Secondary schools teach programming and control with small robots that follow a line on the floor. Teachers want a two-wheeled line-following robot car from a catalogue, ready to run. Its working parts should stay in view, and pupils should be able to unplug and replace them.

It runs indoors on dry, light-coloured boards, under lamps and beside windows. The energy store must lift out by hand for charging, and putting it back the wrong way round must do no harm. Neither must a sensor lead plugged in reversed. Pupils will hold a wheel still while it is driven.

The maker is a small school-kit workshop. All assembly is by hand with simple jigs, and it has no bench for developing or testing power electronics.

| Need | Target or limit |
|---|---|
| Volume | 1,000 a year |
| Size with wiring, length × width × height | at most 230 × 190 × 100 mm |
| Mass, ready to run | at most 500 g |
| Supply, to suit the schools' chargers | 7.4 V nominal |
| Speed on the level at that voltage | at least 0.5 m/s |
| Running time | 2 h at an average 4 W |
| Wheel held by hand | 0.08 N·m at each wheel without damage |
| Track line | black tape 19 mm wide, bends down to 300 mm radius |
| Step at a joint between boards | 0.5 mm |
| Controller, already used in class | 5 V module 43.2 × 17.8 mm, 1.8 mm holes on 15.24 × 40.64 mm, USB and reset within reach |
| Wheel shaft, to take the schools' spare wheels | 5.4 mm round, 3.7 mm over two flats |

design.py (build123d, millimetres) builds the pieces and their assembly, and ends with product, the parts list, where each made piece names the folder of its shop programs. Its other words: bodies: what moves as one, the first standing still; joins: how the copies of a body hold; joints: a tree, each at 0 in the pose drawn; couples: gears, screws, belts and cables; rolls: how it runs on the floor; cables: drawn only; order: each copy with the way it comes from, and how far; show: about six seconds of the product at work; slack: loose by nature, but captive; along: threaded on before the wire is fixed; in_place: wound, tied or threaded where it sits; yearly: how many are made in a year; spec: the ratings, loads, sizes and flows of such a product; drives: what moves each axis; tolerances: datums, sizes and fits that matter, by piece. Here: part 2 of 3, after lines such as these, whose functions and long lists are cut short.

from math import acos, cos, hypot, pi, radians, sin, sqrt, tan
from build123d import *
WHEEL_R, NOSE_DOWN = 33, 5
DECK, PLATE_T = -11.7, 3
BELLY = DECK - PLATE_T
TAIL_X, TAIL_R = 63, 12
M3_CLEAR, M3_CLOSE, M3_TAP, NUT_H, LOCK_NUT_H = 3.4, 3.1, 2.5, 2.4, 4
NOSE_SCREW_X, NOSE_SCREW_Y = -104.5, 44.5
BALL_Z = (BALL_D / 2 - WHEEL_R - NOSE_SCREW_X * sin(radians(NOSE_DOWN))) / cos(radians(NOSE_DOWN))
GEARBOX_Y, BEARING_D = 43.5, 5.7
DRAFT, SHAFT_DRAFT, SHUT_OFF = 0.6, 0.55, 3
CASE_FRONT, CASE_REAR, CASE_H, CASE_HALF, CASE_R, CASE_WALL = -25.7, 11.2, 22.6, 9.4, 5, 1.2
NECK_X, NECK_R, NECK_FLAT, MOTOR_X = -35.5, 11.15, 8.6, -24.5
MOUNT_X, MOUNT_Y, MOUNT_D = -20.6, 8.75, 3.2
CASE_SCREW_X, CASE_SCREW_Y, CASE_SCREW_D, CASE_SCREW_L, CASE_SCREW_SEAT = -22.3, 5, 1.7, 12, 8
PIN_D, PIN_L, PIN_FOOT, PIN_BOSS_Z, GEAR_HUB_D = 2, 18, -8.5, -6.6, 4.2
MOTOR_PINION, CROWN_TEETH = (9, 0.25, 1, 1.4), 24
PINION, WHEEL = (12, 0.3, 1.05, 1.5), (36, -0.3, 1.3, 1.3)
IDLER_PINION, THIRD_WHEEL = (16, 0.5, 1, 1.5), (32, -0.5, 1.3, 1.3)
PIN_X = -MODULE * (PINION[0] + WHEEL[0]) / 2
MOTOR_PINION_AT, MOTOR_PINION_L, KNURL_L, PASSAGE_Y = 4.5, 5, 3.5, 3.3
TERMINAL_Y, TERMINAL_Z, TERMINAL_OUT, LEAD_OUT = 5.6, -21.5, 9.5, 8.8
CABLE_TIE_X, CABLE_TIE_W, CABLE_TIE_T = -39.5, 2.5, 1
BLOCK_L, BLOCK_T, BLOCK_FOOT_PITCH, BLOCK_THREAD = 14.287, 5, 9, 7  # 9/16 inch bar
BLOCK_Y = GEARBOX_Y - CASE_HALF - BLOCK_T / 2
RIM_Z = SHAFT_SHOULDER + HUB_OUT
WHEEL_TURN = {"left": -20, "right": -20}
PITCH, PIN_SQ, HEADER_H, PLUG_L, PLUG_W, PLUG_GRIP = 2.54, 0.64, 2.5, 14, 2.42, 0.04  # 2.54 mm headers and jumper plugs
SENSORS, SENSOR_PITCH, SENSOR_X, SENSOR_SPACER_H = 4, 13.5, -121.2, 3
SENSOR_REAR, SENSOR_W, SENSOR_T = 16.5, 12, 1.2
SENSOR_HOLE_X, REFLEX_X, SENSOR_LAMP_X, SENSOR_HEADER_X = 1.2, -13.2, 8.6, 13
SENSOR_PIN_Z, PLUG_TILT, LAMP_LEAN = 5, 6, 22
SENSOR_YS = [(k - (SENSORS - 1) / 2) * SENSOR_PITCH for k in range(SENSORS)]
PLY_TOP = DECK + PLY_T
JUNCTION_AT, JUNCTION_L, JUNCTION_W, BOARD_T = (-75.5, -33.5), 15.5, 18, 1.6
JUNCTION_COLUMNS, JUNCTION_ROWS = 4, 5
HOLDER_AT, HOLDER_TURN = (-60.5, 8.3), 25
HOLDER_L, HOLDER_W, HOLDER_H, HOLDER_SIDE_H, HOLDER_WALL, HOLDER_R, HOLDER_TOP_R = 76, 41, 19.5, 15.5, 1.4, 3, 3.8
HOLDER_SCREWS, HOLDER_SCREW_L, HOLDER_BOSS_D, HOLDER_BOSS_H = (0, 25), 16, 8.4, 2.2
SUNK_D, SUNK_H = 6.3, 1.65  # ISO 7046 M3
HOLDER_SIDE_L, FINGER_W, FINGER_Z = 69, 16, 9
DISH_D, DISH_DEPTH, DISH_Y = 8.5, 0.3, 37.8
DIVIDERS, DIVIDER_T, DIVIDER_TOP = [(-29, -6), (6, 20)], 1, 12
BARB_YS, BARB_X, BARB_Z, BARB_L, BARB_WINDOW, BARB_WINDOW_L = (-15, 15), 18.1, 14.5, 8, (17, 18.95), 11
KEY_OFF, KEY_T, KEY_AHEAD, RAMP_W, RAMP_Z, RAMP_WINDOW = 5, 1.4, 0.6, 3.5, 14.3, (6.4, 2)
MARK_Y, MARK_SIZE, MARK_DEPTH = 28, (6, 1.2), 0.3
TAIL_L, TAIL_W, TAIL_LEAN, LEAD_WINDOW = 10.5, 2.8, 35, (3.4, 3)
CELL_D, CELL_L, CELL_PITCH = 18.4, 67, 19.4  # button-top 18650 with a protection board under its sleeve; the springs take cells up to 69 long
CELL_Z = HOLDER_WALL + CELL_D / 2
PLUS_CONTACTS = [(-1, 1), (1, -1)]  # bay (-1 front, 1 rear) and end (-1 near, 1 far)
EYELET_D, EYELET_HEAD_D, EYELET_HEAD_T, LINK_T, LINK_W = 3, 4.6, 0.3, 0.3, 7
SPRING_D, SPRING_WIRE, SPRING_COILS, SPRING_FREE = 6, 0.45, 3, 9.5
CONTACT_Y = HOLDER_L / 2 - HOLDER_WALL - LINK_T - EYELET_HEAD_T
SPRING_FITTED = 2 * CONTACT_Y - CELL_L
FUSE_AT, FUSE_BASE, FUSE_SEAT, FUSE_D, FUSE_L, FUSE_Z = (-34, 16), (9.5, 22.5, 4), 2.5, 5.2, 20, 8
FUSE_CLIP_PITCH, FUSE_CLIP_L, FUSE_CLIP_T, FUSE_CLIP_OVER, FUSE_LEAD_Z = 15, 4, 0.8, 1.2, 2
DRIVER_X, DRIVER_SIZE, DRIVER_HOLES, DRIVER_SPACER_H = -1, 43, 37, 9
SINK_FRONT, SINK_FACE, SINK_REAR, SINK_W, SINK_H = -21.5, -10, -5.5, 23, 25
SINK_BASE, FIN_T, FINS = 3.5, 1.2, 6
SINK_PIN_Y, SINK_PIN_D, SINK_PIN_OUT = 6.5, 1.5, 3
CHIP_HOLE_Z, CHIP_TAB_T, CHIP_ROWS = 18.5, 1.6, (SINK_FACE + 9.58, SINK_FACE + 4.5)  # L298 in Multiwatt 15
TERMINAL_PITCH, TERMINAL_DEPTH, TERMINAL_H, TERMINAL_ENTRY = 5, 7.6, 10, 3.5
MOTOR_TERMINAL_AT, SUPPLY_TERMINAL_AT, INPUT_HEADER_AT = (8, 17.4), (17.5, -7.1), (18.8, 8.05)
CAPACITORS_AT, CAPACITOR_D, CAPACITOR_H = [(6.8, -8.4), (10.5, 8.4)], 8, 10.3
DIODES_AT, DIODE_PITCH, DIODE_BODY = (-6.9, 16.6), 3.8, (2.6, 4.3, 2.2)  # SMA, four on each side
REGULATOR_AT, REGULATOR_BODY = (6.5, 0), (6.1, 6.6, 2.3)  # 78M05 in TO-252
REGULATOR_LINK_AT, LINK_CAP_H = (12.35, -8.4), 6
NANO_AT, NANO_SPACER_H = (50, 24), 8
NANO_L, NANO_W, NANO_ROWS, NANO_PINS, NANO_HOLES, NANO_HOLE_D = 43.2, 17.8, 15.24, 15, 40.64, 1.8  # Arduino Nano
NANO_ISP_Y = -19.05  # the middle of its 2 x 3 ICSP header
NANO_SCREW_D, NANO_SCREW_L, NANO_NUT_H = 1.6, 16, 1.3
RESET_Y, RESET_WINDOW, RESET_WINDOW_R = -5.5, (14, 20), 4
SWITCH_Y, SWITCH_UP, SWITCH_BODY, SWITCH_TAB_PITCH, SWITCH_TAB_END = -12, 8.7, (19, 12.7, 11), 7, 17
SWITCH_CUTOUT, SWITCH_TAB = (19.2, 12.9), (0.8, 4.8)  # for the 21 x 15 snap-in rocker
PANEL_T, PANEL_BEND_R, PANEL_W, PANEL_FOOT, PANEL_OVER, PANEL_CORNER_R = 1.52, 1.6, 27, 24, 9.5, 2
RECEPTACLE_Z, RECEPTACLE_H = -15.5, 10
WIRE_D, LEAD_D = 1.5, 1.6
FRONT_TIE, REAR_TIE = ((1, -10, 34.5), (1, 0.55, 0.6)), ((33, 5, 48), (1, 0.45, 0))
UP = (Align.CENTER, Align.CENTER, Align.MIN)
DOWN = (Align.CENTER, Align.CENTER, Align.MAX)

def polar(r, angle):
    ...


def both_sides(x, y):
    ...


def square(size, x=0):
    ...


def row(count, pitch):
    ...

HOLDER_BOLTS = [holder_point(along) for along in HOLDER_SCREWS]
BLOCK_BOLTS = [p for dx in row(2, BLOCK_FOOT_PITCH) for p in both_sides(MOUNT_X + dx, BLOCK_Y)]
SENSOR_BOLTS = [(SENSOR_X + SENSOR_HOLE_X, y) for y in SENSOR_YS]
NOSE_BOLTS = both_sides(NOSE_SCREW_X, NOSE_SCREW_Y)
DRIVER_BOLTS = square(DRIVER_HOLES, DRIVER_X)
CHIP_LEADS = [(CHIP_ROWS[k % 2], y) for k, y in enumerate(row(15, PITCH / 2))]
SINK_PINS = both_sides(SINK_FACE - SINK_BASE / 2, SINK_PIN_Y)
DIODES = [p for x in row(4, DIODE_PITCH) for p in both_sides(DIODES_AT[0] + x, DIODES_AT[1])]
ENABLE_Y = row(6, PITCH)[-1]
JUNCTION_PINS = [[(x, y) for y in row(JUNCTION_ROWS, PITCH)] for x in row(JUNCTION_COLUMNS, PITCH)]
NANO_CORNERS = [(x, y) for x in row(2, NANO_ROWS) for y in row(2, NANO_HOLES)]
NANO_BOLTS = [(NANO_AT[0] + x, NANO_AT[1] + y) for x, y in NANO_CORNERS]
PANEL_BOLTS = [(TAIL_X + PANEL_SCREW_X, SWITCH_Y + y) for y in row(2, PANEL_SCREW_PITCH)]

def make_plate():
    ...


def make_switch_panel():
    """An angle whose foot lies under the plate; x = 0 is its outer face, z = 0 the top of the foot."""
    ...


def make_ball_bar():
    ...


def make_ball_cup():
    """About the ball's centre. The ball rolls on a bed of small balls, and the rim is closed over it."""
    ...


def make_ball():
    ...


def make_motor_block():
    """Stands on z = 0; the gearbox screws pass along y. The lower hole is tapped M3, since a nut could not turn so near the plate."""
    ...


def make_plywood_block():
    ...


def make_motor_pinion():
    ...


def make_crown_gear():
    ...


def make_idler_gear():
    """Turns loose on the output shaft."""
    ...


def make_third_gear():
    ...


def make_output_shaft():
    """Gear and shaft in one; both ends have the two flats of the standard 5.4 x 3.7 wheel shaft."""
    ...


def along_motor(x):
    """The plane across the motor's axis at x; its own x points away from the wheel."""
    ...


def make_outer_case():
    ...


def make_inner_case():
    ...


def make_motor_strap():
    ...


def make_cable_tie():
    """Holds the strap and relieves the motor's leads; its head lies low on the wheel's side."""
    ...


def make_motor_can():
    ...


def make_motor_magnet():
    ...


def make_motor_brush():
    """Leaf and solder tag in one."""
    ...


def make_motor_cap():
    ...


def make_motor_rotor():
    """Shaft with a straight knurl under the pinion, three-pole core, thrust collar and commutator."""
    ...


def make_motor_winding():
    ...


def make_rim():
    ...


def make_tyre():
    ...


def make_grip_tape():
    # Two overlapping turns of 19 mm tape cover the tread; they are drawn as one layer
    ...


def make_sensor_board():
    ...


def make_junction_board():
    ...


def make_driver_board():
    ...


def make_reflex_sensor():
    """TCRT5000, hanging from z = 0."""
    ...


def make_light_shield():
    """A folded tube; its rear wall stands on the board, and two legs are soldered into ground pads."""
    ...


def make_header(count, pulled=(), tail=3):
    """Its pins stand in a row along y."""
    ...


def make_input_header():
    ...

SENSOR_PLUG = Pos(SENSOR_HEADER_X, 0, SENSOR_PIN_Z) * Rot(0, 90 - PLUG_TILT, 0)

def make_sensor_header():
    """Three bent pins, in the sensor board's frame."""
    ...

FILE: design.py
def make_jumper_plug(ways, blocked=()):
    """Its ways lie in a row along y. Mouth at z = 0, the wires leave at the top."""
    with BuildPart() as plug:
        Box(PLUG_W, PLUG_W + (ways - 1) * PITCH, PLUG_L, align=UP)
        with Locations([(0, y) for k, y in enumerate(row(ways, PITCH)) if k not in blocked]):
            Box(PIN_SQ - PLUG_GRIP, PIN_SQ - PLUG_GRIP, 6.5, align=UP, mode=Mode.SUBTRACT)
        with Locations([(0, y) for y in row(ways, PITCH)]):
            with Locations((0, 0, PLUG_L)):
                Box(1.7, 1.7, 3, align=DOWN, mode=Mode.SUBTRACT)
            with Locations((-PLUG_W / 2, 0, 5)):
                Box(0.7, 1.3, 3, mode=Mode.SUBTRACT)
    return plug.part


def make_link_cap():
    """Bridges two pins that stand along y."""
    with BuildPart() as cap:
        Box(PLUG_W, PLUG_W + PITCH, LINK_CAP_H, align=UP)
        with Locations([(0, y) for y in row(2, PITCH)]):
            Box(PIN_SQ, PIN_SQ, LINK_CAP_H, align=UP, mode=Mode.SUBTRACT)
    return cap.part


def make_green_lamp():
    """3 mm lamp on bent legs, which stand on z = 0."""
    with BuildPart() as lamp:
        with Locations([(0, y) for y in row(2, PITCH)]):
            Box(0.5, 0.5, 1.6, align=UP)
        with Locations(Pos(0, 0, 1.3) * Rot(0, -LAMP_LEAN, 0)):
            with Locations([(0, y) for y in row(2, PITCH)]):
                Box(0.5, 0.48, 3.5, align=UP)
            with Locations((0, 0, 3.4)):
                Cylinder(1.9, 1, align=UP)
                Cylinder(1.5, 3.8, align=UP)
            with Locations((0, 0, 7.2)):
                Sphere(1.49)
    return lamp.part


def sink_section():
    """Fins to the front, a cheek on each side of the chip."""
    base, points = SINK_FACE - SINK_BASE, []
    for y in reversed(row(FINS, (SINK_W - FIN_T) / (FINS - 1))):
        points += [(base, y + FIN_T / 2), (SINK_FRONT, y + FIN_T / 2), (SINK_FRONT, y - FIN_T / 2), (base, y - FIN_T / 2)]
    cheek = [(SINK_FACE, SINK_W / 2 - FIN_T), (SINK_REAR, SINK_W / 2 - FIN_T), (SINK_REAR, SINK_W / 2)]
    return cheek + points[1:-1] + [(x, -y) for x, y in reversed(cheek)]


def make_heat_sink():
    with BuildPart() as sink:
        with BuildSketch():
            Polygon(*sink_section(), align=None)
        extrude(amount=SINK_H)
        with Locations(Pos(SINK_FACE, 0, CHIP_HOLE_Z) * Rot(0, 90, 0)):
            Hole(3 / 2, SINK_BASE)
        with Locations(SINK_PINS):
            Cylinder(SINK_PIN_D / 2, SINK_PIN_OUT, align=DOWN)
    return sink.part


def make_flyback_diode():
    width, length, height = DIODE_BODY
    with BuildPart() as diode:
        Box(width, length, height, align=UP)
        chamfer(diode.edges().group_by(Axis.Z)[-1], 0.2)
        Box(1.5, length + 0.8, height / 2, align=UP)
    return diode.part


def make_regulator():
    """Its tab points to -x, its two leads to +x."""
    length, width, height = REGULATOR_BODY
    with BuildPart() as regulator:
        Box(length, width, height, align=UP)
        chamfer(regulator.edges().group_by(Axis.Z)[-1], 0.3)
        with Locations((-length / 2, 0)):
            Box(2, 5.3, 0.5, align=UP)
        with Locations(both_sides(length / 2, 2.3)):
            Box(5.4, 0.8, 0.5, align=UP)
    return regulator.part


def make_bridge_chip():
    """L298 in the driver's frame, with the board's top at z = 0."""
    with BuildPart() as chip:
        with Locations((SINK_FACE, 0, 4)):
            Box(CHIP_TAB_T, 20, 17.5, align=(Align.MIN, Align.CENTER, Align.MIN))
            Box(5, 20, 10.7, align=(Align.MIN, Align.CENTER, Align.MIN))
        with Locations(Pos(SINK_FACE, 0, CHIP_HOLE_Z) * Rot(0, 90, 0)):
            Hole(3.75 / 2)
        for x, y in CHIP_LEADS:
            with BuildSketch(Plane.XZ.offset(-y)):
                root, knee = CHIP_ROWS[1], 0 if x == CHIP_ROWS[1] else 1.5
                Polygon((x - 0.25, -3), (x + 0.25, -3), (x + 0.25, 3.2 - knee), (root + 0.25, 3.4), (root + 0.25, 4.2), (root - 0.25, 4.2), (root - 0.25, 3), (x - 0.25, 2.8 - knee), align=None)
            extrude(amount=0.33, both=True)
    return chip.part


def make_terminal_block(ways):
    """Stands on z = 0; wires enter from +x."""
    with BuildPart() as block:
        with BuildSketch(Plane.XZ):
            half = TERMINAL_DEPTH / 2
            Polygon((-half, 0), (half, 0), (half, 6.5), (half - 1.3, TERMINAL_H), (1 - half, TERMINAL_H), (-half, 6.5), align=None)
        extrude(amount=ways * TERMINAL_PITCH / 2, both=True)
        with Locations([(0, y) for y in row(ways, TERMINAL_PITCH)]):
            Cylinder(0.5, 3.5, align=DOWN)
            with Locations((0, 0, TERMINAL_H)):
                Cylinder(1.8, 2, align=DOWN, mode=Mode.SUBTRACT)
                Box(3.4, 0.6, 2.7, align=DOWN, mode=Mode.SUBTRACT)
            with Locations((half, 0, TERMINAL_ENTRY)):
                Box(10, 3.4, 3.4, mode=Mode.SUBTRACT)
    return block.part


def make_capacitor():
    with BuildPart() as capacitor:
        Cylinder(CAPACITOR_D / 2, CAPACITOR_H, align=UP)
        fillet(capacitor.edges().sort_by(Axis.Z)[-1], 0.6)
        with Locations((0, 0, 2.4)):
            Torus(CAPACITOR_D / 2 + 0.2, 0.6, mode=Mode.SUBTRACT)
        Box(CAPACITOR_D + 0.3, CAPACITOR_D + 0.3, 0.8, align=UP)
    return capacitor.part


NANO_PIN_YS = row(NANO_PINS, PITCH)[::-1]
# The pins that are used, counted from the USB end; the unused D8 and A7 are pulled as keys
DIGITAL_PINS, DIGITAL_SPAN, DIGITAL_KEY = {"D10": 2, "D9": 3, "D6": 6, "D5": 7}, (2, 7), 4
ANALOGUE_PINS, ANALOGUE_SPAN, ANALOGUE_KEY = {"A0": 3, "A1": 4, "A2": 5, "A3": 6, "5V": 11, "GND": 13}, (2, 13), NANO_PINS - 1 - DIGITAL_KEY
# ICSP pins 1 to 6: MISO, 5V, SCK, MOSI, RESET, GND. The even ones are the inner row, in line with VIN and TX
ISP_PINS = {n: at for n, at in enumerate([(x, y) for x in row(3, PITCH)[::-1] for y in row(2, PITCH)], 1)}
ISP_KEY, ISP_5V, ISP_GND = 1, 2, 6
ISP_FITTED = [at for n, at in ISP_PINS.items() if n != ISP_KEY]


def make_controller():
    """Nano-size module, lying pins up: chip, reset button and USB socket hang below it."""
    with BuildPart() as module:
        Box(NANO_W, NANO_L, BOARD_T, align=UP)
        with Locations((0, 4)):
            Box(7, 7, 1, align=DOWN)
        with Locations((0, RESET_Y)):
            Box(6, 3.5, 2.5, align=DOWN)
        with Locations((0, NANO_L / 2 - 3)):
            Box(7.7, 9, 4, align=DOWN)
        with Locations((0, NANO_L / 2 + 1.5, -2)):
            Box(6.9, 12, 3, mode=Mode.SUBTRACT)
        with Locations([(x, y) for x in row(2, NANO_ROWS) for y in NANO_PIN_YS] + [(x, NANO_ISP_Y + y) for x, y in ISP_PINS.values()]):
            Hole(0.5)
        with Locations(NANO_CORNERS):
            Hole(NANO_HOLE_D / 2)
    return module.part


def make_controller_header():
    """Its tails are clipped flush with the module. The unused pin at each end of the row is left out, to clear the screws' heads."""
    return make_header(NANO_PINS - 2, [NANO_PINS - 2 - DIGITAL_KEY], BOARD_T)


def make_controller_plug(span, key):
    first, last = span
    return make_jumper_plug(last - first + 1, [last - key])


def make_supply_header():
    """The ICSP header; pin 1 is pulled as a key."""
    with BuildPart() as header:
        Box(3 * PITCH, 2 * PITCH, HEADER_H, align=UP)
        with Locations([(x, y, -BOARD_T) for x, y in ISP_FITTED]):
            Box(PIN_SQ, PIN_SQ, BOARD_T + HEADER_H + 6, align=UP)
    return header.part


def make_supply_plug():
    """Mouth at z = 0. Way 1 is blocked, so that it cannot go on turned round."""
    with BuildPart() as plug:
        Box(PLUG_W + 2 * PITCH, PLUG_W + PITCH, PLUG_L, align=UP)
        with Locations(ISP_FITTED):
            Box(PIN_SQ - PLUG_GRIP, PIN_SQ - PLUG_GRIP, 6.5, align=UP, mode=Mode.SUBTRACT)
        with Locations([(x, y, PLUG_L) for x, y in ISP_PINS.values()]):
            Box(1.7, 1.7, 3, align=DOWN, mode=Mode.SUBTRACT)
    return plug.part


def make_power_switch():
    length, width, depth = SWITCH_BODY
    with BuildPart() as switch:
        Box(length, width, depth, align=DOWN)
        Box(21, 15, 2, align=UP)
        with BuildSketch(Plane.XZ):
            Polygon((-8.3, 2), (8.3, 2), (8.3, 5), (0, 3.2), (-8.3, 3), align=None)
        extrude(amount=5, both=True)
        with Locations([(x, 0) for x in row(2, SWITCH_TAB_PITCH)]):
            Box(*SWITCH_TAB, SWITCH_TAB_END, align=DOWN)
        # a sprung wing at each end catches behind the panel
        with BuildSketch(Plane.XZ):
            wing = [(length / 2, -PANEL_T), (length / 2, -6), (length / 2 + 0.5, -PANEL_T)]
            for way in (-1, 1):
                Polygon(*[(way * x, z) for x, z in wing[::way]], align=None)
        extrude(amount=2.5, both=True)
    return switch.part


def make_tab_receptacle():
    """Insulated flag receptacle; the tab enters from +z, the wire leaves along +y."""
    thickness, width = SWITCH_TAB
    with BuildPart() as receptacle:
        Box(3.4, 7.4, 8.6)
        fillet(receptacle.edges().filter_by(Axis.Z), 0.8)
        with Locations(Pos(0, 0, -2) * Rot(-90, 0, 0)):
            Cylinder(2, RECEPTACLE_H, align=UP)
        with Locations(Pos(0, RECEPTACLE_H, -2) * Rot(-90, 0, 0)):
            Cylinder(1, 4, align=DOWN, mode=Mode.SUBTRACT)
        with Locations((0, 0, -2)):
            Box(thickness - PLUG_GRIP, width, 8, align=UP, mode=Mode.SUBTRACT)
    return receptacle.part


# ======== Battery holder: the cells lie along y.

HOLDER_ROOM_L = HOLDER_L - 2 * HOLDER_WALL - 0.2
TAIL_END = polar(TAIL_L, radians(TAIL_LEAN - 90))
# Windows in the floor at the end walls: one under each plus contact's ramp, and one for each lead, clear of the cells
RAMP_WINDOWS = [(bay * CELL_PITCH / 2, end * (HOLDER_ROOM_L - RAMP_WINDOW[1]) / 2) for bay, end in PLUS_CONTACTS]
LEAD_WINDOWS = [(x + TAIL_END[0] - 0.1, (LEAD_WINDOW[1] - HOLDER_ROOM_L) / 2) for x in row(2, CELL_PITCH)]


def finger_notch():
    with BuildSketch(Plane.YZ, mode=Mode.PRIVATE) as notch:
        half, slope = FINGER_W / 2, (HOLDER_SIDE_H - FINGER_Z) * tan(radians(15))
        Polygon((slope - half, FINGER_Z), (half - slope, FINGER_Z), (half, HOLDER_SIDE_H), (-half, HOLDER_SIDE_H), align=None)
        fillet(notch.vertices().group_by(Axis.Y)[0], 4)
    return notch.sketch


def make_battery_holder():
    with BuildPart() as holder:
        with BuildSketch():
            RectangleRounded(HOLDER_W - 0.4, HOLDER_L, HOLDER_R)
        extrude(amount=HOLDER_H, taper=-DRAFT)
        fillet(holder.edges().group_by(Axis.Z)[0], 1.5)
        with BuildSketch(Plane.XZ):
            with Locations((0, -HOLDER_TOP_R)):
                RectangleRounded(HOLDER_W + 0.2, HOLDER_H + HOLDER_TOP_R - 0.01, HOLDER_TOP_R, align=(Align.CENTER, Align.MIN))
        extrude(amount=HOLDER_L, both=True, mode=Mode.INTERSECT)
        with BuildSketch(Plane.XY.offset(HOLDER_WALL)):
            RectangleRounded(HOLDER_W - 0.4 - 2 * HOLDER_WALL + 0.1, HOLDER_ROOM_L, HOLDER_R - HOLDER_WALL)
        extrude(amount=HOLDER_H, taper=-DRAFT, mode=Mode.SUBTRACT)
        # the long sides are low and notched, so that a finger can lift the cells
        with BuildSketch(Plane.YZ):
            with Locations((0, HOLDER_SIDE_H)):
                RectangleRounded(HOLDER_SIDE_L, HOLDER_H, 2, align=(Align.CENTER, Align.MIN))
        extrude(amount=HOLDER_W, both=True, mode=Mode.SUBTRACT)
        extrude(finger_notch(), amount=HOLDER_W, both=True, mode=Mode.SUBTRACT)
        # two barbs over each cell, each with a window in the floor under it
        for way in (-1, 1):
            for y in BARB_YS:
                with BuildSketch(Plane.XZ.offset(y)):
                    wall = BARB_WINDOW[1] + 0.3
                    barb = [(wall, BARB_Z - 2), (wall, HOLDER_SIDE_H), (BARB_X + 0.6, HOLDER_SIDE_H), (BARB_X, BARB_Z + 0.3), (BARB_X, BARB_Z)]
                    Polygon(*[(way * x, z) for x, z in barb[::way]], align=None)
                extrude(amount=BARB_L / 2, both=True)
            with Locations([(way * sum(BARB_WINDOW) / 2, y) for y in BARB_YS]):
                Box(BARB_WINDOW[1] - BARB_WINDOW[0], BARB_WINDOW_L, 2 * HOLDER_WALL + 0.2, mode=Mode.SUBTRACT)
        # the dividers stand past the cells' middles, and keep them under the barbs
        with BuildSketch(Plane.XY.offset(HOLDER_WALL)):
            for start, end in DIVIDERS:
                with Locations((0, start)):
                    Rectangle(DIVIDER_T, end - start, align=(Align.CENTER, Align.MIN))
        extrude(amount=DIVIDER_TOP - HOLDER_WALL, taper=SHAFT_DRAFT)
        # at each plus contact a ramp leads the button over the eyelet's edge, and a key holds a reversed or flat-top cell off it
        for bay, end in PLUS_CONTACTS:
            x, in_wall, lean = bay * CELL_PITCH / 2, HOLDER_ROOM_L / 2 + 0.3, tan(radians(DRAFT))
            ramp = [(CONTACT_Y + 0.05, RAMP_Z), (in_wall, RAMP_Z), (in_wall, HOLDER_H - 0.5), (CONTACT_Y + 0.05, RAMP_Z + 0.5)]
            with BuildSketch(Plane.YZ.offset(x)):
                Polygon(*[(end * y, z) for y, z in ramp[::end]], align=None)
            extrude(amount=RAMP_W / 2, both=True)
            with BuildSketch(Plane.XY.offset(HOLDER_WALL)):
                with Locations((x - KEY_OFF, end * (CONTACT_Y - KEY_AHEAD - CELL_D / 2 * lean + 1))):
                    Rectangle(KEY_T, 2)
            key = extrude(amount=HOLDER_H - HOLDER_WALL, taper=DRAFT, mode=Mode.PRIVATE)
            add(key.split(Plane((0, end * in_wall, HOLDER_H - 0.5), z_dir=(0, end * 3, -1))))
            # plus and minus are sunk in the floor
            with Locations((x, end * MARK_Y, HOLDER_WALL), (x, -end * MARK_Y, HOLDER_WALL)):
                Box(*MARK_SIZE, 2 * MARK_DEPTH, mode=Mode.SUBTRACT)
            with Locations((x, end * MARK_Y, HOLDER_WALL)):
                Box(*MARK_SIZE[::-1], 2 * MARK_DEPTH, mode=Mode.SUBTRACT)
        for size, places in ((RAMP_WINDOW, RAMP_WINDOWS), (LEAD_WINDOW, LEAD_WINDOWS)):
            with Locations(places):
                Box(*size, 2 * HOLDER_WALL, mode=Mode.SUBTRACT)
        # the screws' heads are sunk in bosses, away from the cells' sleeves
        with Locations([(0, y, HOLDER_BOSS_H) for y in HOLDER_SCREWS]):
            Cylinder(HOLDER_BOSS_D / 2, HOLDER_BOSS_H, align=DOWN)
            CounterSinkHole(M3_CLEAR / 2, SUNK_D / 2, counter_sink_angle=90)
        with Locations([Pos(x, 0, CELL_Z) * Rot(90, 0, 0) for x in row(2, CELL_PITCH)]):
            Hole(EYELET_D / 2 + 0.05)
        # each eyelet's head lies in a shallow dish
        with Locations([Pos(x, end * DISH_Y, CELL_Z) * Rot(-90 * end, 0, 0) for x in row(2, CELL_PITCH) for end in (-1, 1)]):
            Cone(EYELET_HEAD_D / 2 + 0.3, DISH_D - EYELET_HEAD_D / 2 - 0.3, 2 * DISH_DEPTH, align=UP, mode=Mode.SUBTRACT)
    return holder.part


def make_eyelet():
    """As set; z = 0 is the face that the cell or spring bears on."""
    grip = DISH_Y - CONTACT_Y - EYELET_HEAD_T
    with BuildPart() as eyelet:
        Cylinder(SPRING_D / 2, EYELET_HEAD_T, align=UP)
        Cylinder(EYELET_D / 2, EYELET_HEAD_T + grip, align=UP)
        with Locations((0, 0, EYELET_HEAD_T + grip)):
            Cylinder(EYELET_HEAD_D / 2, 2 * EYELET_HEAD_T, align=UP)
        Hole(EYELET_D / 2 - 0.4)
        fillet(eyelet.edges().group_by(Axis.Z)[-1], 0.4)
    return eyelet.part


def make_series_link():
    with BuildPart() as link:
        with BuildSketch():
            SlotCenterToCenter(CELL_PITCH, LINK_W)
            with GridLocations(CELL_PITCH, 0, 2, 1):
                Circle(EYELET_D / 2 + 0.1, mode=Mode.SUBTRACT)
        extrude(amount=LINK_T)
    return link.part


def make_solder_tag():
    """Its tail takes the lead in a window of the holder's floor, outside the cell's outline."""
    with BuildPart() as tag:
        with BuildSketch():
            Circle(LINK_W / 2)
            SlotCenterPoint((TAIL_END[0] / 2, TAIL_END[1] / 2), TAIL_END, TAIL_W)
            Circle(EYELET_D / 2 + 0.1, mode=Mode.SUBTRACT)
        extrude(amount=LINK_T)
    return tag.part


def make_contact_spring():
    with BuildPart() as spring:
        Cylinder(SPRING_D / 2, SPRING_FITTED, align=UP)
        Hole(SPRING_D / 2 - SPRING_WIRE)
    return spring.part


def make_cell():
    with BuildPart() as cell:
        Cylinder(CELL_D / 2, CELL_L - 1.2, align=UP)
        chamfer(cell.edges().filter_by(GeomType.CIRCLE), 0.4)
        Cylinder(3.3, CELL_L, align=UP)
    return cell.part


# Where the two leads enter the fuse block; z points out of it
FUSE_LEADS = [Pos(0, -FUSE_BASE[1] / 2, FUSE_LEAD_Z) * Rot(90, 0, 0), Pos(FUSE_BASE[0] / 2, FUSE_CLIP_PITCH / 2, FUSE_LEAD_Z) * Rot(0, 90, 0)]


def make_fuse_block():
    """Base and clips in one. The fuse lies along y over the screw's head; the leads are soldered to tags in the base."""
    width, length, height = FUSE_BASE
    with BuildPart() as block:
        Box(width, length, height, align=UP)
        with Locations([(0, y, height) for y in row(2, FUSE_CLIP_PITCH)]):
            Box(FUSE_D + 2 * FUSE_CLIP_T, FUSE_CLIP_L, FUSE_Z + FUSE_CLIP_OVER - height, align=UP)
        with Locations(Pos(0, 0, FUSE_Z) * Rot(90, 0, 0)):
            Cylinder(FUSE_D / 2, length, mode=Mode.SUBTRACT)
        with Locations((0, 0, FUSE_SEAT)):
            Cylinder(3.2, height, align=UP, mode=Mode.SUBTRACT)
        with Locations(FUSE_LEADS):
            Cylinder(1.2, 4, align=DOWN, mode=Mode.SUBTRACT)
        Hole(M3_CLEAR / 2)
    return block.part


def make_fuse():
    """In the fuse block's frame."""
    with BuildPart() as fuse:
        with Locations(Pos(0, 0, FUSE_Z) * Rot(90, 0, 0)):
            Cylinder(FUSE_D / 2, FUSE_L)
    return fuse.part


def make_bundle_tie(bore, tails):
    """A band knotted round the wires, which run along z; tails as (turn, lean, length, width)."""
    with BuildPart() as tie:
        Cylinder(bore / 2 + 0.6, 3)
        with Locations((0, bore / 2 + 1, 0)):
            Sphere(1.4)
            for turn, lean, length, width in tails:
                with Locations(Rot(0, 0, turn) * Rot(lean, 0, 0)):
                    Box(0.4, length, width, align=(Align.CENTER, Align.MIN, Align.CENTER))
        Hole(bore / 2)
    return tie.part


# ======== Standard parts

def make_pan_screw(d, length, head_d, head_h, point=False):
    with BuildPart() as screw:
        Cylinder(d / 2, length, align=DOWN)
        chamfer(screw.edges().sort_by(Axis.Z)[0], 0.4 * d if point else 0.12 * d)
        Cylinder(head_d / 2, head_h, align=UP)
        fillet(screw.edges().sort_by(Axis.Z)[-1], 0.55 * head_h)
        for plane in (Plane.XZ, Plane.YZ):
            with BuildSketch(plane):
                Polygon((-0.15 * d, 0.3 * head_h), (0.15 * d, 0.3 * head_h), (0.5 * d, head_h), (-0.5 * d, head_h), align=None)
            extrude(amount=0.11 * d, both=True, mode=Mode.SUBTRACT)
    return screw.part


def make_m3_screw(length):
    return make_pan_screw(3, length, 5.6, 2.4)


def make_sunk_screw(length):
    """z = 0 is the top of its head."""
    with BuildPart() as screw:
        Cylinder(3 / 2, length, align=DOWN)
        chamfer(screw.edges().sort_by(Axis.Z)[0], 0.36)
        Cone(3 / 2, SUNK_D / 2, SUNK_H, align=DOWN)
        Cylinder(5.5 / 2, length, align=DOWN, mode=Mode.INTERSECT)
        for plane in (Plane.XZ, Plane.YZ):
            with BuildSketch(plane):
                Trapezoid(3, SUNK_H, 123, align=(Align.CENTER, Align.MAX))
            extrude(amount=0.33, both=True, mode=Mode.SUBTRACT)
    return screw.part


def make_cap_screw(d, length, head_d, key):
    with BuildPart() as screw:
        Cylinder(d / 2, length, align=DOWN)
        Cylinder(head_d / 2, d, align=UP)
        ends = screw.edges().sort_by(Axis.Z)
        chamfer([ends[0], ends[-1]], 0.1 * d)
        with BuildSketch(Plane.XY.offset(d)):
            RegularPolygon(key / 2, 6, major_radius=False)
        extrude(amount=-0.55 * d, mode=Mode.SUBTRACT)
    return screw.part


def make_nut(d=3, flats=5.5, height=NUT_H):
    with BuildPart() as nut:
        Cylinder(0.582 * flats, height, align=UP)
        chamfer(nut.edges().filter_by(GeomType.CIRCLE), height / 6)
        with BuildSketch():
            RegularPolygon(flats / 2, 6, major_radius=False)
        extrude(amount=height, mode=Mode.INTERSECT)
        Hole(d / 2)
    return nut.part


def make_lock_nut():
    with BuildPart() as nut:
        add(make_nut())
        with Locations((0, 0, NUT_H)):
            Cylinder(2.6, LOCK_NUT_H - NUT_H, align=UP)
        fillet(nut.edges().sort_by(Axis.Z)[-1], 0.5)
        Hole(3 / 2)
    return nut.part


def make_spacer(height, bore=3.2, outer=6):
    with BuildPart() as spacer:
        Cylinder(outer / 2, height, align=UP)
        Hole(bore / 2)
    return spacer.part


def make_gear_pin():
    with BuildPart() as pin:
        Cylinder(PIN_D / 2, PIN_L, align=UP)
        chamfer(pin.edges().filter_by(GeomType.CIRCLE), 0.2)
    return pin.part


# ======== Places

CHASSIS = Pos(0, 0, WHEEL_R) * Rot(0, -NOSE_DOWN, 0)
FLIP = Rot(180, 0, 0)
SIDES = {"left": -1, "right": 1}
GEARBOXES = [CHASSIS * Pos(0, way * GEARBOX_Y) * Rot(-90 * way, 0, 0) for way in SIDES.values()]
MOTORS = [box * along_motor(MOTOR_X).location for box in GEARBOXES]
AXLES = [box * Rot(0, 0, WHEEL_TURN[side]) for side, box in zip(SIDES, GEARBOXES)]
WHEELS = [axle * Pos(0, 0, RIM_Z) for axle in AXLES]
SENSOR_BOARDS = [CHASSIS * Pos(SENSOR_X, y, DECK + SENSOR_SPACER_H) for y in SENSOR_YS]
JUNCTION = CHASSIS * Pos(*JUNCTION_AT, PLY_TOP)
HOLDER = CHASSIS * Pos(*HOLDER_AT, PLY_TOP) * Rot(0, 0, HOLDER_TURN)
FUSE_BLOCK = CHASSIS * Pos(*FUSE_AT, DECK) * Rot(0, 0, HOLDER_TURN)
DRIVER = CHASSIS * Pos(DRIVER_X, 0, DECK + DRIVER_SPACER_H)
DRIVER_TOP = DRIVER * Pos(0, 0, BOARD_T)
MOTOR_TERMINALS = [DRIVER_TOP * Pos(MOTOR_TERMINAL_AT[0], way * MOTOR_TERMINAL_AT[1]) * Rot(0, 0, 90 * way) for way in SIDES.values()]
SUPPLY_TERMINAL = DRIVER_TOP * Pos(*SUPPLY_TERMINAL_AT)
NANO = CHASSIS * Pos(*NANO_AT, DECK + NANO_SPACER_H)
SWITCH = CHASSIS * Plane((TAIL_X, SWITCH_Y, DECK + SWITCH_UP), x_dir=(0, 1, 0), z_dir=(1, 0, 0)).location
RECEPTACLES = [SWITCH * Pos(x, 0, RECEPTACLE_Z) for x in row(2, SWITCH_TAB_PITCH)]
BALL = CHASSIS * Pos(NOSE_SCREW_X, 0, BALL_Z)


def on_chassis(points, z, turn=Rot(0, 0, 0)):
    return [CHASSIS * Pos(x, y, z) * turn for x, y in points]


def contact(bay, end):
    """On the contact face at that end (-1 near, 1 far) of that bay (-1 front, 1 rear); z points out of the holder."""
    return HOLDER * Pos(bay * CELL_PITCH / 2, end * CONTACT_Y, CELL_Z) * Rot(-90 * end, 0, 0)


def tie_place(tie):
    at, way = tie
    return CHASSIS * Plane(at, x_dir=Vector(0, 0, 1).cross(Vector(way)), z_dir=way).location


# Plugs. A sensor's lead is signal, 5 V and ground, wired straight through; with 5 V in the middle it does no harm turned round.
# Each row of the junction board has the same three pins. The last row takes the supply, the last column passes the signals on.
SEATED = Pos(0, 0, BOARD_T + HEADER_H)
JUNCTION_HEADERS = [JUNCTION * Pos(*pin) * Rot(0, 0, -90) for pin in JUNCTION_PINS[1]]
SIGNAL_HEADER = JUNCTION * Pos(*JUNCTION_PINS[-1][JUNCTION_ROWS // 2])
INPUT_HEADER = DRIVER * Pos(*INPUT_HEADER_AT)
REGULATOR_HEADER = DRIVER * Pos(*REGULATOR_LINK_AT)
SENSOR_PLUGS = [board * SENSOR_PLUG * Pos(0, 0, 0.6) for board in SENSOR_BOARDS]
PLUGS = [*SENSOR_PLUGS, *(header * SEATED for header in JUNCTION_HEADERS)]

DIGITAL_PLUG, ANALOGUE_PLUG = [NANO * Pos(x, (NANO_PIN_YS[first] + NANO_PIN_YS[last]) / 2) * SEATED
                               for x, (first, last) in zip(row(2, NANO_ROWS), (DIGITAL_SPAN, ANALOGUE_SPAN))]
SUPPLY_PLUG = NANO * Pos(0, NANO_ISP_Y) * SEATED
LINK_CAPS = [*(INPUT_HEADER * Pos(*at) * Rot(0, 0, 90) * SEATED for at in both_sides(-PITCH / 2, ENABLE_Y)), REGULATOR_HEADER * SEATED]
# The single ways of these plugs, where the wires end
SENSOR_WAYS = [[plug * Pos(0, y) for y in row(3, PITCH)] for plug in SENSOR_PLUGS]
JUNCTION_WAYS = [[JUNCTION * Pos(*pin) * SEATED for pin in column] for column in JUNCTION_PINS]
INPUT_WAYS = [INPUT_HEADER * Pos(0, y) * SEATED for y in row(4, PITCH)]
NANO_WAYS = {pin: NANO * Pos(x, NANO_PIN_YS[k]) * SEATED for x, pins in zip(row(2, NANO_ROWS), (DIGITAL_PINS, ANALOGUE_PINS)) for pin, k in pins.items()}

if __name__ == "__main__":
    inner_case, outer_case, strap, gear_pin = make_inner_case(), make_outer_case(), make_motor_strap(), make_gear_pin()
    pinion, crown, idler, third, shaft = make_motor_pinion(), make_crown_gear(), make_idler_gear(), make_third_gear(), make_output_shaft()
    can, cap, magnet, brush = make_motor_can(), make_motor_cap(), make_motor_magnet(), make_motor_brush()
    rotor, winding, cable_tie, block = make_motor_rotor(), make_motor_winding(), make_cable_tie(), make_motor_block()
    rim, tyre, tape = make_rim(), make_tyre(), make_grip_tape()
    sensor_board, reflex, shield, sensor_header = make_sensor_board(), make_reflex_sensor(), make_light_shield(), make_sensor_header()
    plug, junction_header, nano_header = make_jumper_plug(3), make_header(3), make_controller_header()
    motor_terminal, capacitor, diode, link_cap = make_terminal_block(2), make_capacitor(), make_flyback_diode(), make_link_cap()
    eyelet, tag, spring, cell = make_eyelet(), make_solder_tag(), make_contact_spring(), make_cell()
    screws = {length: make_m3_screw(length) for length in (6, 8, 10, 14, 20, 30)}
    case_screw = make_pan_screw(CASE_SCREW_D, CASE_SCREW_L, 3.2, 1.4, point=True)
    nut, sensor_spacer, driver_spacer = make_nut(), make_spacer(SENSOR_SPACER_H), make_spacer(DRIVER_SPACER_H)
    lock_nut, sunk_screw = make_lock_nut(), make_sunk_screw(HOLDER_SCREW_L)
    nano_screw, nano_nut = make_cap_screw(NANO_SCREW_D, NANO_SCREW_L, 3, 1.5), make_nut(NANO_SCREW_D, 3.2, NANO_NUT_H)
    nano_spacer, receptacle = make_spacer(NANO_SPACER_H, NANO_HOLE_D, 3.5), make_tab_receptacle()
    mounts = [box * Pos(*p) for box in GEARBOXES for p in both_sides(MOUNT_X, MOUNT_Y)]
    upper_mounts = [box * Pos(MOUNT_X, -way * MOUNT_Y) for box, way in zip(GEARBOXES, SIDES.values())]
    front_tie = make_bundle_tie(5.4, [(-15, -22, 14, 4.5), (-10, -78, 12, 5), (0, 28, 9, 3), (25, 135, 9, 1.6)])
    rear_tie = make_bundle_tie(8.4, [(10, -95, 7, 2.4), (-10, 85, 7, 2.4)])
    assembly = Compound(children=[
        CHASSIS * Pos(0, 0, BELLY) * make_plate(),  # Plate-1
        CHASSIS * Pos(NOSE_SCREW_X, 0, BELLY - PLATE_T) * make_ball_bar(),  # Ball bar-1
        BALL * make_ball_cup(),  # Ball cup-1
        BALL * make_ball(),  # Nose ball-1
        *[p * screws[14] for p in on_chassis(NOSE_BOLTS, BELLY - PLATE_T, FLIP)],  # Nose screw
        *[p * nut for p in on_chassis(NOSE_BOLTS, DECK)],  # Nose nut
        *[p * inner_case for p in GEARBOXES],  # Inner case
        *[p * outer_case for p in GEARBOXES],  # Outer case
        *[p * Pos(*at, CASE_SCREW_SEAT) * case_screw for p in GEARBOXES for at in both_sides(CASE_SCREW_X, CASE_SCREW_Y)],  # Case screw
        *[p * Pos(PIN_X, 0, PIN_FOOT) * gear_pin for p in GEARBOXES],  # Gear pin
        *[p * Pos(PIN_X, 0) * crown for p in GEARBOXES],  # Crown gear
        *[p * idler for p in GEARBOXES],  # Idler gear
        *[p * Pos(PIN_X, 0) * third for p in GEARBOXES],  # Third gear
        *[p * shaft for p in AXLES],  # Output shaft
        *[p * Pos(0, 0, MOTOR_PINION_AT) * pinion for p in MOTORS],  # Motor pinion
        *[p * can for p in MOTORS],  # Motor can
        *[p * cap for p in MOTORS],  # Motor cap
        *[p * Rot(0, 0, turn) * magnet for p in MOTORS for turn in (0, 180)],  # Motor magnet
        *[p * Pos(0, 0, TERMINAL_Z) * Rot(turn, 0, 0) * Pos(0, 0, -TERMINAL_Z) * brush for p in MOTORS for turn in (0, 180)],  # Motor brush
        *[p * rotor for p in MOTORS],  # Motor rotor
        *[p * winding for p in MOTORS],  # Motor winding
        *[p * strap for p in GEARBOXES],  # Motor strap
        *[p * along_motor(CABLE_TIE_X).location * Rot(turn, 0, 0) * cable_tie for p, turn in zip(GEARBOXES, (0, 180))],  # Cable tie
        *[p * block for p in on_chassis(both_sides(MOUNT_X, BLOCK_Y), DECK)],  # Motor block
        *[p * Pos(0, 0, CASE_HALF) * screws[30] for p in mounts],  # Gearbox screw
        *[p * Pos(0, 0, -CASE_HALF - BLOCK_T) * FLIP * lock_nut for p in upper_mounts],  # Gearbox nut
        *[p * screws[8] for p in on_chassis(BLOCK_BOLTS, BELLY, FLIP)],  # Block screw
        *[p * rim for p in WHEELS],  # Rim
        *[p * tyre for p in WHEELS],  # Tyre
        *[p * tape for p in WHEELS],  # Grip tape
        *[p * sensor_board for p in SENSOR_BOARDS],  # Sensor board
        *[p * Pos(REFLEX_X, 0) * reflex for p in SENSOR_BOARDS],  # Reflex sensor
        *[p * sensor_header for p in SENSOR_BOARDS],  # Sensor header
        *[p * shield for p in SENSOR_BOARDS],  # Light shield
        SENSOR_BOARDS[1] * Pos(SENSOR_LAMP_X, 0, SENSOR_T) * make_green_lamp(),  # Green lamp-1
        *[p * sensor_spacer for p in on_chassis(SENSOR_BOLTS, DECK)],  # Sensor spacer
        *[p * Pos(SENSOR_HOLE_X, 0, SENSOR_T) * screws[10] for p in SENSOR_BOARDS],  # Sensor screw
        *[p * nut for p in on_chassis(SENSOR_BOLTS, BELLY, FLIP)],  # Sensor nut
        CHASSIS * Pos(0, 0, DECK) * make_plywood_block(),  # Plywood block-1
        JUNCTION * make_junction_board(),  # Junction board-1
        *[p * Pos(0, 0, BOARD_T) * junction_header for p in JUNCTION_HEADERS],  # Junction header
        SIGNAL_HEADER * Pos(0, 0, BOARD_T) * make_header(JUNCTION_ROWS, [SENSORS]),  # Signal header-1
        HOLDER * make_battery_holder(),  # Battery holder-1
        *[contact(bay, end) * eyelet for end in (-1, 1) for bay in (-1, 1)],  # Eyelet
        *[contact(bay, -1) * Pos(0, 0, EYELET_HEAD_T) * tag for bay in (-1, 1)],  # Solder tag
        contact(0, 1) * Pos(0, 0, EYELET_HEAD_T) * make_series_link(),  # Series link-1
        *[contact(bay, -end) * FLIP * spring for bay, end in PLUS_CONTACTS],  # Contact spring
        *[contact(bay, end) * Pos(0, 0, -CELL_L) * cell for bay, end in PLUS_CONTACTS],  # Cell
        *[HOLDER * Pos(0, y, HOLDER_BOSS_H) * sunk_screw for y in HOLDER_SCREWS],  # Holder screw
        *[p * lock_nut for p in on_chassis(HOLDER_BOLTS, BELLY, FLIP)],  # Holder nut
        FUSE_BLOCK * make_fuse_block(),  # Fuse block-1
        FUSE_BLOCK * make_fuse(),  # Fuse-1
        FUSE_BLOCK * Pos(0, 0, FUSE_SEAT) * screws[10],  # Fuse screw-1
        CHASSIS * Pos(*FUSE_AT, BELLY) * FLIP * lock_nut,  # Fuse nut-1
        DRIVER * make_driver_board(),  # Driver board-1
        DRIVER_TOP * make_bridge_chip(),  # Bridge chip-1
        DRIVER_TOP * make_heat_sink(),  # Heat sink-1
        DRIVER_TOP * Pos(SINK_FACE + CHIP_TAB_T, 0, CHIP_HOLE_Z) * Rot(0, 90, 0) * screws[6],  # Chip screw-1
        *[p * motor_terminal for p in MOTOR_TERMINALS],  # Motor terminal
        SUPPLY_TERMINAL * make_terminal_block(3),  # Supply terminal-1
        *[DRIVER_TOP * Pos(*at) * capacitor for at in CAPACITORS_AT],  # Capacitor
        *[DRIVER_TOP * Pos(*at) * diode for at in DIODES],  # Flyback diode
        DRIVER_TOP * Pos(*REGULATOR_AT) * make_regulator(),  # Regulator-1
        INPUT_HEADER * Pos(0, 0, BOARD_T) * make_input_header(),  # Input header-1
        REGULATOR_HEADER * Pos(0, 0, BOARD_T) * make_header(2),  # Regulator header-1
        *[p * link_cap for p in LINK_CAPS],  # Link cap
        *[p * driver_spacer for p in on_chassis(DRIVER_BOLTS, DECK)],  # Driver spacer
        *[DRIVER_TOP * Pos(*at) * screws[20] for at in square(DRIVER_HOLES)],  # Driver screw
        *[p * lock_nut for p in on_chassis(DRIVER_BOLTS, BELLY, FLIP)],  # Driver nut
        *[p * nano_spacer for p in on_chassis(NANO_BOLTS, DECK)],  # Controller spacer
        NANO * make_controller(),  # Controller-1
        *[NANO * Rot(0, 0, turn) * Pos(-NANO_ROWS / 2, 0, BOARD_T) * nano_header for turn in (0, 180)],  # Controller header
        NANO * Pos(0, NANO_ISP_Y, BOARD_T) * make_supply_header(),  # Supply header-1
        SUPPLY_PLUG * make_supply_plug(),  # Supply plug-1
        *[NANO * Pos(*at, BOARD_T) * nano_screw for at in NANO_CORNERS],  # Controller screw
        *[p * nano_nut for p in on_chassis(NANO_BOLTS, BELLY, FLIP)],  # Controller nut
        CHASSIS * Pos(TAIL_X, SWITCH_Y, BELLY) * make_switch_panel(),  # Switch panel-1
        *[p * screws[10] for p in on_chassis(PANEL_BOLTS, DECK)],  # Panel screw
        *[p * lock_nut for p in on_chassis(PANEL_BOLTS, BELLY - PANEL_T, FLIP)],  # Panel nut
        SWITCH * make_power_switch(),  # Power switch-1
        *[p * receptacle for p in RECEPTACLES],  # Tab receptacle
        *[p * plug for p in PLUGS],  # Jumper plug
        SIGNAL_HEADER * SEATED * make_jumper_plug(JUNCTION_ROWS, [SENSORS]),  # Signal plug-1
        INPUT_HEADER * SEATED * make_jumper_plug(4),  # Input plug-1
        DIGITAL_PLUG * make_controller_plug(DIGITAL_SPAN, DIGITAL_KEY),  # Digital plug-1
        ANALOGUE_PLUG * make_controller_plug(ANALOGUE_SPAN, ANALOGUE_KEY),  # Analogue plug-1
        tie_place(FRONT_TIE) * front_tie,  # Front tie-1
        tie_place(REAR_TIE) * rear_tie,  # Rear tie-1
    ])


# ======== Wiring

COLOURS = {"red": "#c8283c", "yellow": "#e6cf12", "orange": "#f59a55", "white": "#e8e8e8", "grey": "#8f8f96",
           "black": "#161618", "brown": "#7a5230", "violet": "#8a5fb0", "blue": "#2f62b8"}


def end_of(place, z=0):
    """A wire's end: the point z along that place's axis, and the way out."""
    at = (place * Pos(0, 0, z)).position
    return at, (place * Pos(0, 0, z + 1)).position - at


def plug_end(plug):
    return end_of(plug, PLUG_L - 1)


def terminal_end(block, y):
    return end_of(block * Pos(0, y, TERMINAL_ENTRY) * Rot(0, 90, 0), 1)


def wire(colour, start, stations, end, d=WIRE_D):
    """From one end to the other through stations on the chassis."""
    points = [start[0], *((CHASSIS * Pos(*p)).position for p in stations), end[0]]
    middle = [((b - a).normalized() * (c - b).length + (c - b).normalized() * (b - a).length).normalized() for a, b, c in zip(points, points[1:], points[2:])]
    ways = [start[1], *middle, -end[1]]
    return {"d": d, "finish": f"{COLOURS[colour]} plastic", "through": [["chassis", list(p), list(w)] for p, w in zip(points, ways)]}


def in_bundle(stations, across, up):
    """The stations of the wire that lies so many diameters beside and above the bundle's middle."""
    planes = [Plane(at, x_dir=Vector(0, 0, 1).cross(Vector(way)), z_dir=way) for at, way in stations]
    return [tuple(plane.from_local_coords((across * (WIRE_D + 0.1), up * (WIRE_D + 0.1)))) for plane in planes]


# For each sensor the loops of its signal, 5 V and ground wires
SENSOR_LOOPS = [
    {"orange": [(-84.5, -24.5, 1.5), (-82, -26.5, 13), (-81.5, -29, 25), (-75.5, -36.5, 29.5), (-73.5, -41.5, 21.5)],
     "red": [(-86, -22.5, 2.5), (-83.5, -28, 15), (-83, -33.5, 31.5), (-73.5, -38.5, 37.5), (-68, -40.5, 30), (-72.5, -38.5, 20)],
     "yellow": [(-87, -19.5, 3), (-85, -25, 17), (-80, -30, 31), (-68, -34, 36.5), (-65, -40, 27.5), (-72, -40, 20.5)]},
    {"orange": [(-85.5, -11.5, 2), (-85, -14, 14), (-82.5, -20, 24), (-77, -30.5, 27.5), (-74, -36, 21)],
     "red": [(-84, -9.5, -0.5), (-77.5, -15, 7), (-75.5, -18, 19), (-75, -26.5, 30), (-75.5, -34.5, 26.5)],
     "yellow": [(-87, -6.5, 3), (-86, -15.5, 18.5), (-81.5, -23, 28.5), (-73.5, -31.5, 31.5), (-73.5, -38.5, 24.5)]},
    {"orange": [(-87, 2.5, 1.5), (-85.5, 0, 13), (-83, -8, 22), (-77, -21, 26.5), (-74, -32, 21.5)],
     "red": [(-86, 4.5, -0.5), (-81.5, -4, 9), (-80.5, -13, 19), (-80.5, -25, 24), (-78.5, -32, 19.5)],
     "yellow": [(-87.5, 7.5, 1), (-85, 1.5, 17), (-82, -9, 25), (-77.5, -23, 28), (-77.5, -33.5, 23)]},
    {"orange": [(-88.5, 15, 0), (-87, 10, 14.5), (-81, -2.5, 23.5), (-73.5, -19, 25), (-75, -29.5, 21)],
     "red": [(-88.5, 17.5, 3.5), (-90, 12, 11), (-83.5, 0.5, 23.5), (-79, -17, 21.5), (-78.5, -27.5, 20)],
     "yellow": [(-91, 21.5, -1.5), (-88.5, 12, 3.5), (-85.5, 0, 25), (-77, -17, 25.5), (-77, -29.5, 21.5)]},
]
JUNCTION_COLUMN = {"yellow": 0, "red": 1, "orange": 2}
BUNDLE = [((-22, -22, 27.5), (1, 0.45, 0.05)), ((-9, -15.5, 29.5), (1, 0.55, 0.3)), FRONT_TIE, ((16, -2.5, 44.5), (1, 0.45, 0.55)), REAR_TIE]
# Junction plug, controller pin, place in the bundle, stations before it and after it
BUNDLE_WIRES = {
    "grey": ((3, 0), "A3", (-1, 0.5), [(-64.5, -39, 22.5), (-46, -35, 28.5)], [(48, 14, 44), (57, 25.5, 27)]),
    "white": ((3, 1), "A2", (0, 0.5), [(-64.5, -37.3, 23), (-46.5, -33.6, 29)], [(47.5, 16, 44.5), (57, 28, 27)]),
    "black": ((3, 2), "A1", (1, 0.5), [(-64.5, -35, 23), (-47, -32, 29)], [(47, 18, 44.5), (57, 30.5, 27)]),
    "brown": ((3, 3), "A0", (1, -0.5), [(-64.5, -32.6, 23), (-47.5, -30.5, 28.5)], [(46, 19, 43), (57, 33, 27)]),
    "yellow": ((0, 4), "GND", (-1, -0.5), [(-68.5, -29, 22.5), (-47, -29, 25.5)], [(47.5, 6, 44), (56, 8, 28)]),
    "red": ((1, 4), "5V", (0, -0.5), [(-71.5, -24, 24.5), (-49, -24.5, 26.5)], [(47.5, 9.5, 43.5), (56.5, 13, 28)]),
}
# Controller pin and place in the bundle for each of the driver's inputs
INPUT_WIRES = {"blue": ("D5", (-1, -1.5)), "violet": ("D6", (0, -1.5)), "grey": ("D9", (1, -1.5)), "white": ("D10", (0, 1.5))}
# The motors' leads pass under the cable tie, between the gearbox screws and round the inner end of the shaft; y is for the right side
LEAD_Y = GEARBOX_Y - LEAD_OUT
MOTOR_LEADS = {"red": (1, -1, [(-38.5, LEAD_Y, TERMINAL_Y), (-34, 32.5, TERMINAL_Y), (-29, 27.5, 4), (-16, 26.5, 2.5), (-3, 28.5, 5)]),
               "black": (-1, 1, [(-38.5, LEAD_Y, -TERMINAL_Y), (-34, 32.5, -TERMINAL_Y), (-29, 27.5, -4), (-16, 27, -3), (0, 30, -5), (7.5, 28.5, -1)])}


def motor_end(motor, y):
    return end_of(motor * Pos(LEAD_OUT, y, TERMINAL_Z))


def switch_end(k):
    return end_of(RECEPTACLES[k] * Pos(0, 0, -2) * Rot(-90, 0, 0), RECEPTACLE_H - 3)


def supply_end(pin):
    return plug_end(SUPPLY_PLUG * Pos(*ISP_PINS[pin]))


def tag_end(bay):
    """The lead leaves downward through the holder's floor."""
    return end_of(contact(bay, -1) * Pos(*TAIL_END, EYELET_HEAD_T - LEAD_D / 2) * Rot(90, 0, 0))


def fuse_end(k):
    return end_of(FUSE_BLOCK * FUSE_LEADS[k], -3)


# Rails: the two cells give 7.4 V (8.4 V full), 2.8 A with both motors stalled, to the driver's supply terminal on 0.34 mm2
#   leads: red through the 4 A fuse beside the holder, black through the switch. Opening the switch stops drives and logic. Each cell's own protection
#   opens on a short circuit, an overload or deep discharge, and the holder's keys keep a reversed cell off its contact.
#   The bridge drops about 2 V, which leaves 5.4 V for the motors.
#   The driver's 78M05 gives 5 V, 0.2 A, to ICSP pins 2 and 6 of the controller (orange and black), which passes it to the
#   junction board (red and yellow) and so to the sensors. The two black wires share a twin ferrule in the ground clamp.
# Left motor: bridge A (2 A), its own terminal, driven by D5 and D6. Right motor: bridge B, driven by D9 and D10.
#   A stalled motor draws 1.3 A, and the bridge shuts down if it overheats. Link caps hold both enables high, and feed the 78M05.
# Sensors 1 to 4, from the left: orange jumper to the junction board, then grey, white, black and brown to A3 to A0.
# There is no brake, encoder or fan. The user loads the controller's program through its USB socket, with the
#   supply plug pulled, so that USB power stays out of the driver.
CABLES = [
    *[wire(colour, plug_end(SENSOR_WAYS[k][pin]), stations, plug_end(JUNCTION_WAYS[JUNCTION_COLUMN[colour]][k]))
      for k, loops in enumerate(SENSOR_LOOPS) for pin, (colour, stations) in enumerate(loops.items())],
    *[wire(colour, plug_end(JUNCTION_WAYS[column][k]), before + in_bundle(BUNDLE, *place) + after, plug_end(NANO_WAYS[pin]))
      for colour, ((column, k), pin, place, before, after) in BUNDLE_WIRES.items()],
    *[wire(colour, plug_end(INPUT_WAYS[k]), [(18, y - 3, 27), (22, y / 2 - 3, 40 + place[1]), *in_bundle([REAR_TIE], *place), (41, 14 + 2 * k, 42 + place[1]), (42.4, 24 + 4 * k, 26)], plug_end(NANO_WAYS[pin]))
      for k, (colour, (pin, place)) in enumerate(INPUT_WIRES.items()) for y in [INPUT_HEADER_AT[1] + row(4, PITCH)[k]]],
    *[wire(colour, motor_end(motor, -way * tag * TERMINAL_Y), [(x, way * y, z) for x, y, z in stations], terminal_end(block, -way * pole * TERMINAL_PITCH / 2), LEAD_D)
      for way, motor, block in zip(SIDES.values(), MOTORS, MOTOR_TERMINALS) for colour, (tag, pole, stations) in MOTOR_LEADS.items()],
    wire("red", tag_end(1), [(-30.6, -14.2, -8.4), (-28.6, -7, -9.4), (-27, 0.4, -9.6)], fuse_end(0), LEAD_D),
    # from the fuse the plus lead passes under the driver
    wire("red", fuse_end(1), [(-29.6, 24.8, -9.6), (-26.2, 20, -9.4), (-22.5, 12.5, -9), (-12, 5, -8.6), (4, -7, -8.6), (14, -11.6, -8.8), (22, -12.1, -8.6), (28.5, -12.1, -3.8), (25, -12.1, 1.6)],
         terminal_end(SUPPLY_TERMINAL, -TERMINAL_PITCH), LEAD_D),
    wire("black", tag_end(-1), [(-44, -24.8, -9.6), (-35.5, -24, -9.4), (-30, -23.8, -2), (-28.5, -23, 11), (-21, -21, 21.5), (-8, -17.5, 25.5), (4, -12, 31), (17, -7, 42), *in_bundle([REAR_TIE], -2, 0.5), (44.5, 3, 42), (47, -5, 25)],
         switch_end(1), LEAD_D),
    wire("black", switch_end(0), [(44, -11.5, 22), (43, 1.5, 39.5), *in_bundle([REAR_TIE], -2, -0.5), (22.5, -4.5, 41), (21.5, -6, 30.5), (28, -6.5, 19), (29.5, -6.8, 8)], terminal_end(SUPPLY_TERMINAL, 0), LEAD_D),
    wire("black", supply_end(ISP_GND), [(52, 2, 21.5), (60, -10, 20), (60, -23, 11), (52, -28, 0), (39, -21, -3), (31, -8.5, 0)], terminal_end(SUPPLY_TERMINAL, 0)),
    wire("orange", supply_end(ISP_5V), [(54.5, 1.5, 18.5), (58, -10, 16), (56, -21.5, 9), (49, -25, 0), (40, -17, -5.5), (33, -5, -2), (26, -1.5, 2.2)], terminal_end(SUPPLY_TERMINAL, TERMINAL_PITCH)),
]

# ======== Product

YELLOW, BLACK, CREAM, NATURAL, STEEL = "#f0c800 plastic", "#19191b plastic", "#ddd6bc plastic", "#f1efe6 plastic", "zinc steel"
# The suppression capacitor lies inside the motor's cap
MOTOR = "130-size brushed DC motor 6 V, 9600 rpm, 2.5 mN m stall, knurled shaft, with 100 nF suppression capacitor"
BALL_CASTER = "miniature ball transfer unit for furniture, 6 mm steel ball on a bed of 1 mm balls, 11 mm steel cup"
DRIVER_MODULE = "L298N dual H-bridge motor driver module 43 x 43, 2 A a bridge, with heat sink, flyback diodes and 5 V regulator"
AXLE_WAY, STALL_TORQUE = [0, -1, 0], 0.08
# Each gear's joint, what drives it, the ratio and the pair in mesh
TRAIN = [("third gear", "wheel", -WHEEL[0] / PINION[0], "Third gear", "Output shaft"),
         ("idler", "third gear", -THIRD_WHEEL[0] / IDLER_PINION[0], "Idler gear", "Third gear"),
         ("crown gear", "idler", -WHEEL[0] / PINION[0], "Crown gear", "Idler gear")]


def made(folder, material, finish, **more):
    return {"folder": folder, "material": material, "finish": finish, **more}


def bought(name, finish, material, grams, **more):
    return {"bought": name, "finish": finish, "material": material, "grams": grams, **more}


def copies(name, *numbers):
    return [f"{name}-{n}" for n in numbers]


def count(name, last):
    return copies(name, *range(1, last + 1))


def pair(name, n):
    """The two copies that belong to side n."""
    return copies(name, 2 * n - 1, 2 * n)


def way_of(place, local):
    return list((place * Pos(*local)).position - place.position)


def put(names, place, local, travel, **more):
    return {"put": [names] if isinstance(names, str) else names, "from": way_of(place, local), "travel": travel, **more}


def from_above(names, travel=40):
    return put(names, CHASSIS, (0, 0, 1), travel)


def from_below(names, travel=25):
    return put(names, CHASSIS, (0, 0, -1), travel)


def side_bodies(side, n):
    return {f"{side} wheel": [f"{name}-{n}" for name in ("Output shaft", "Rim", "Tyre", "Grip tape")],
            f"{side} third gear": [f"Third gear-{n}"], f"{side} idler": [f"Idler gear-{n}"], f"{side} crown gear": [f"Crown gear-{n}"],
            f"{side} rotor": [f"{name}-{n}" for name in ("Motor rotor", "Motor winding", "Motor pinion")]}


def side_joints(side, box):
    places = {"wheel": (0, 0, 0), "third gear": (PIN_X, 0, 0), "idler": (0, 0, 0), "crown gear": (PIN_X, 0, 0), "rotor": (MOTOR_X, 0, 0)}
    return [{"name": f"{side} {name}", "type": "hinge", "on": "chassis", "moves": f"{side} {name}", "at": list((box * Pos(*at)).position),
             "axis": way_of(box, (1, 0, 0)) if name == "rotor" else AXLE_WAY} for name, at in places.items()]


def side_couples(side, n):
    crown = ("rotor", "crown gear", SIDES[side] * CROWN_TEETH / MOTOR_PINION[0], "Motor pinion", "Crown gear")
    return [{"follows": f"{side} {joint}", "drive": f"{side} {drive}", "ratio": ratio, "between": [f"{a}-{n}", f"{b}-{n}"]} for joint, drive, ratio, a, b in [*TRAIN, crown]]


def side_joins(n):
    return [[f"Motor pinion-{n}", f"Motor rotor-{n}", "press"], [f"Rim-{n}", f"Output shaft-{n}", "press"], [f"Gear pin-{n}", f"Inner case-{n}", "press"],
            # The tyre is pulled over a flange and drives by the friction of its stretched beads
            [f"Tyre-{n}", f"Rim-{n}", "snap"],
            # The tape is wound on under tension and sticks only to itself
            [f"Grip tape-{n}", f"Tyre-{n}", "linked"],
            [f"Motor strap-{n}", f"Outer case-{n}", "snap"], [f"Motor strap-{n}", f"Inner case-{n}", "snap"], [f"Cable tie-{n}", f"Motor can-{n}", "tie"]]
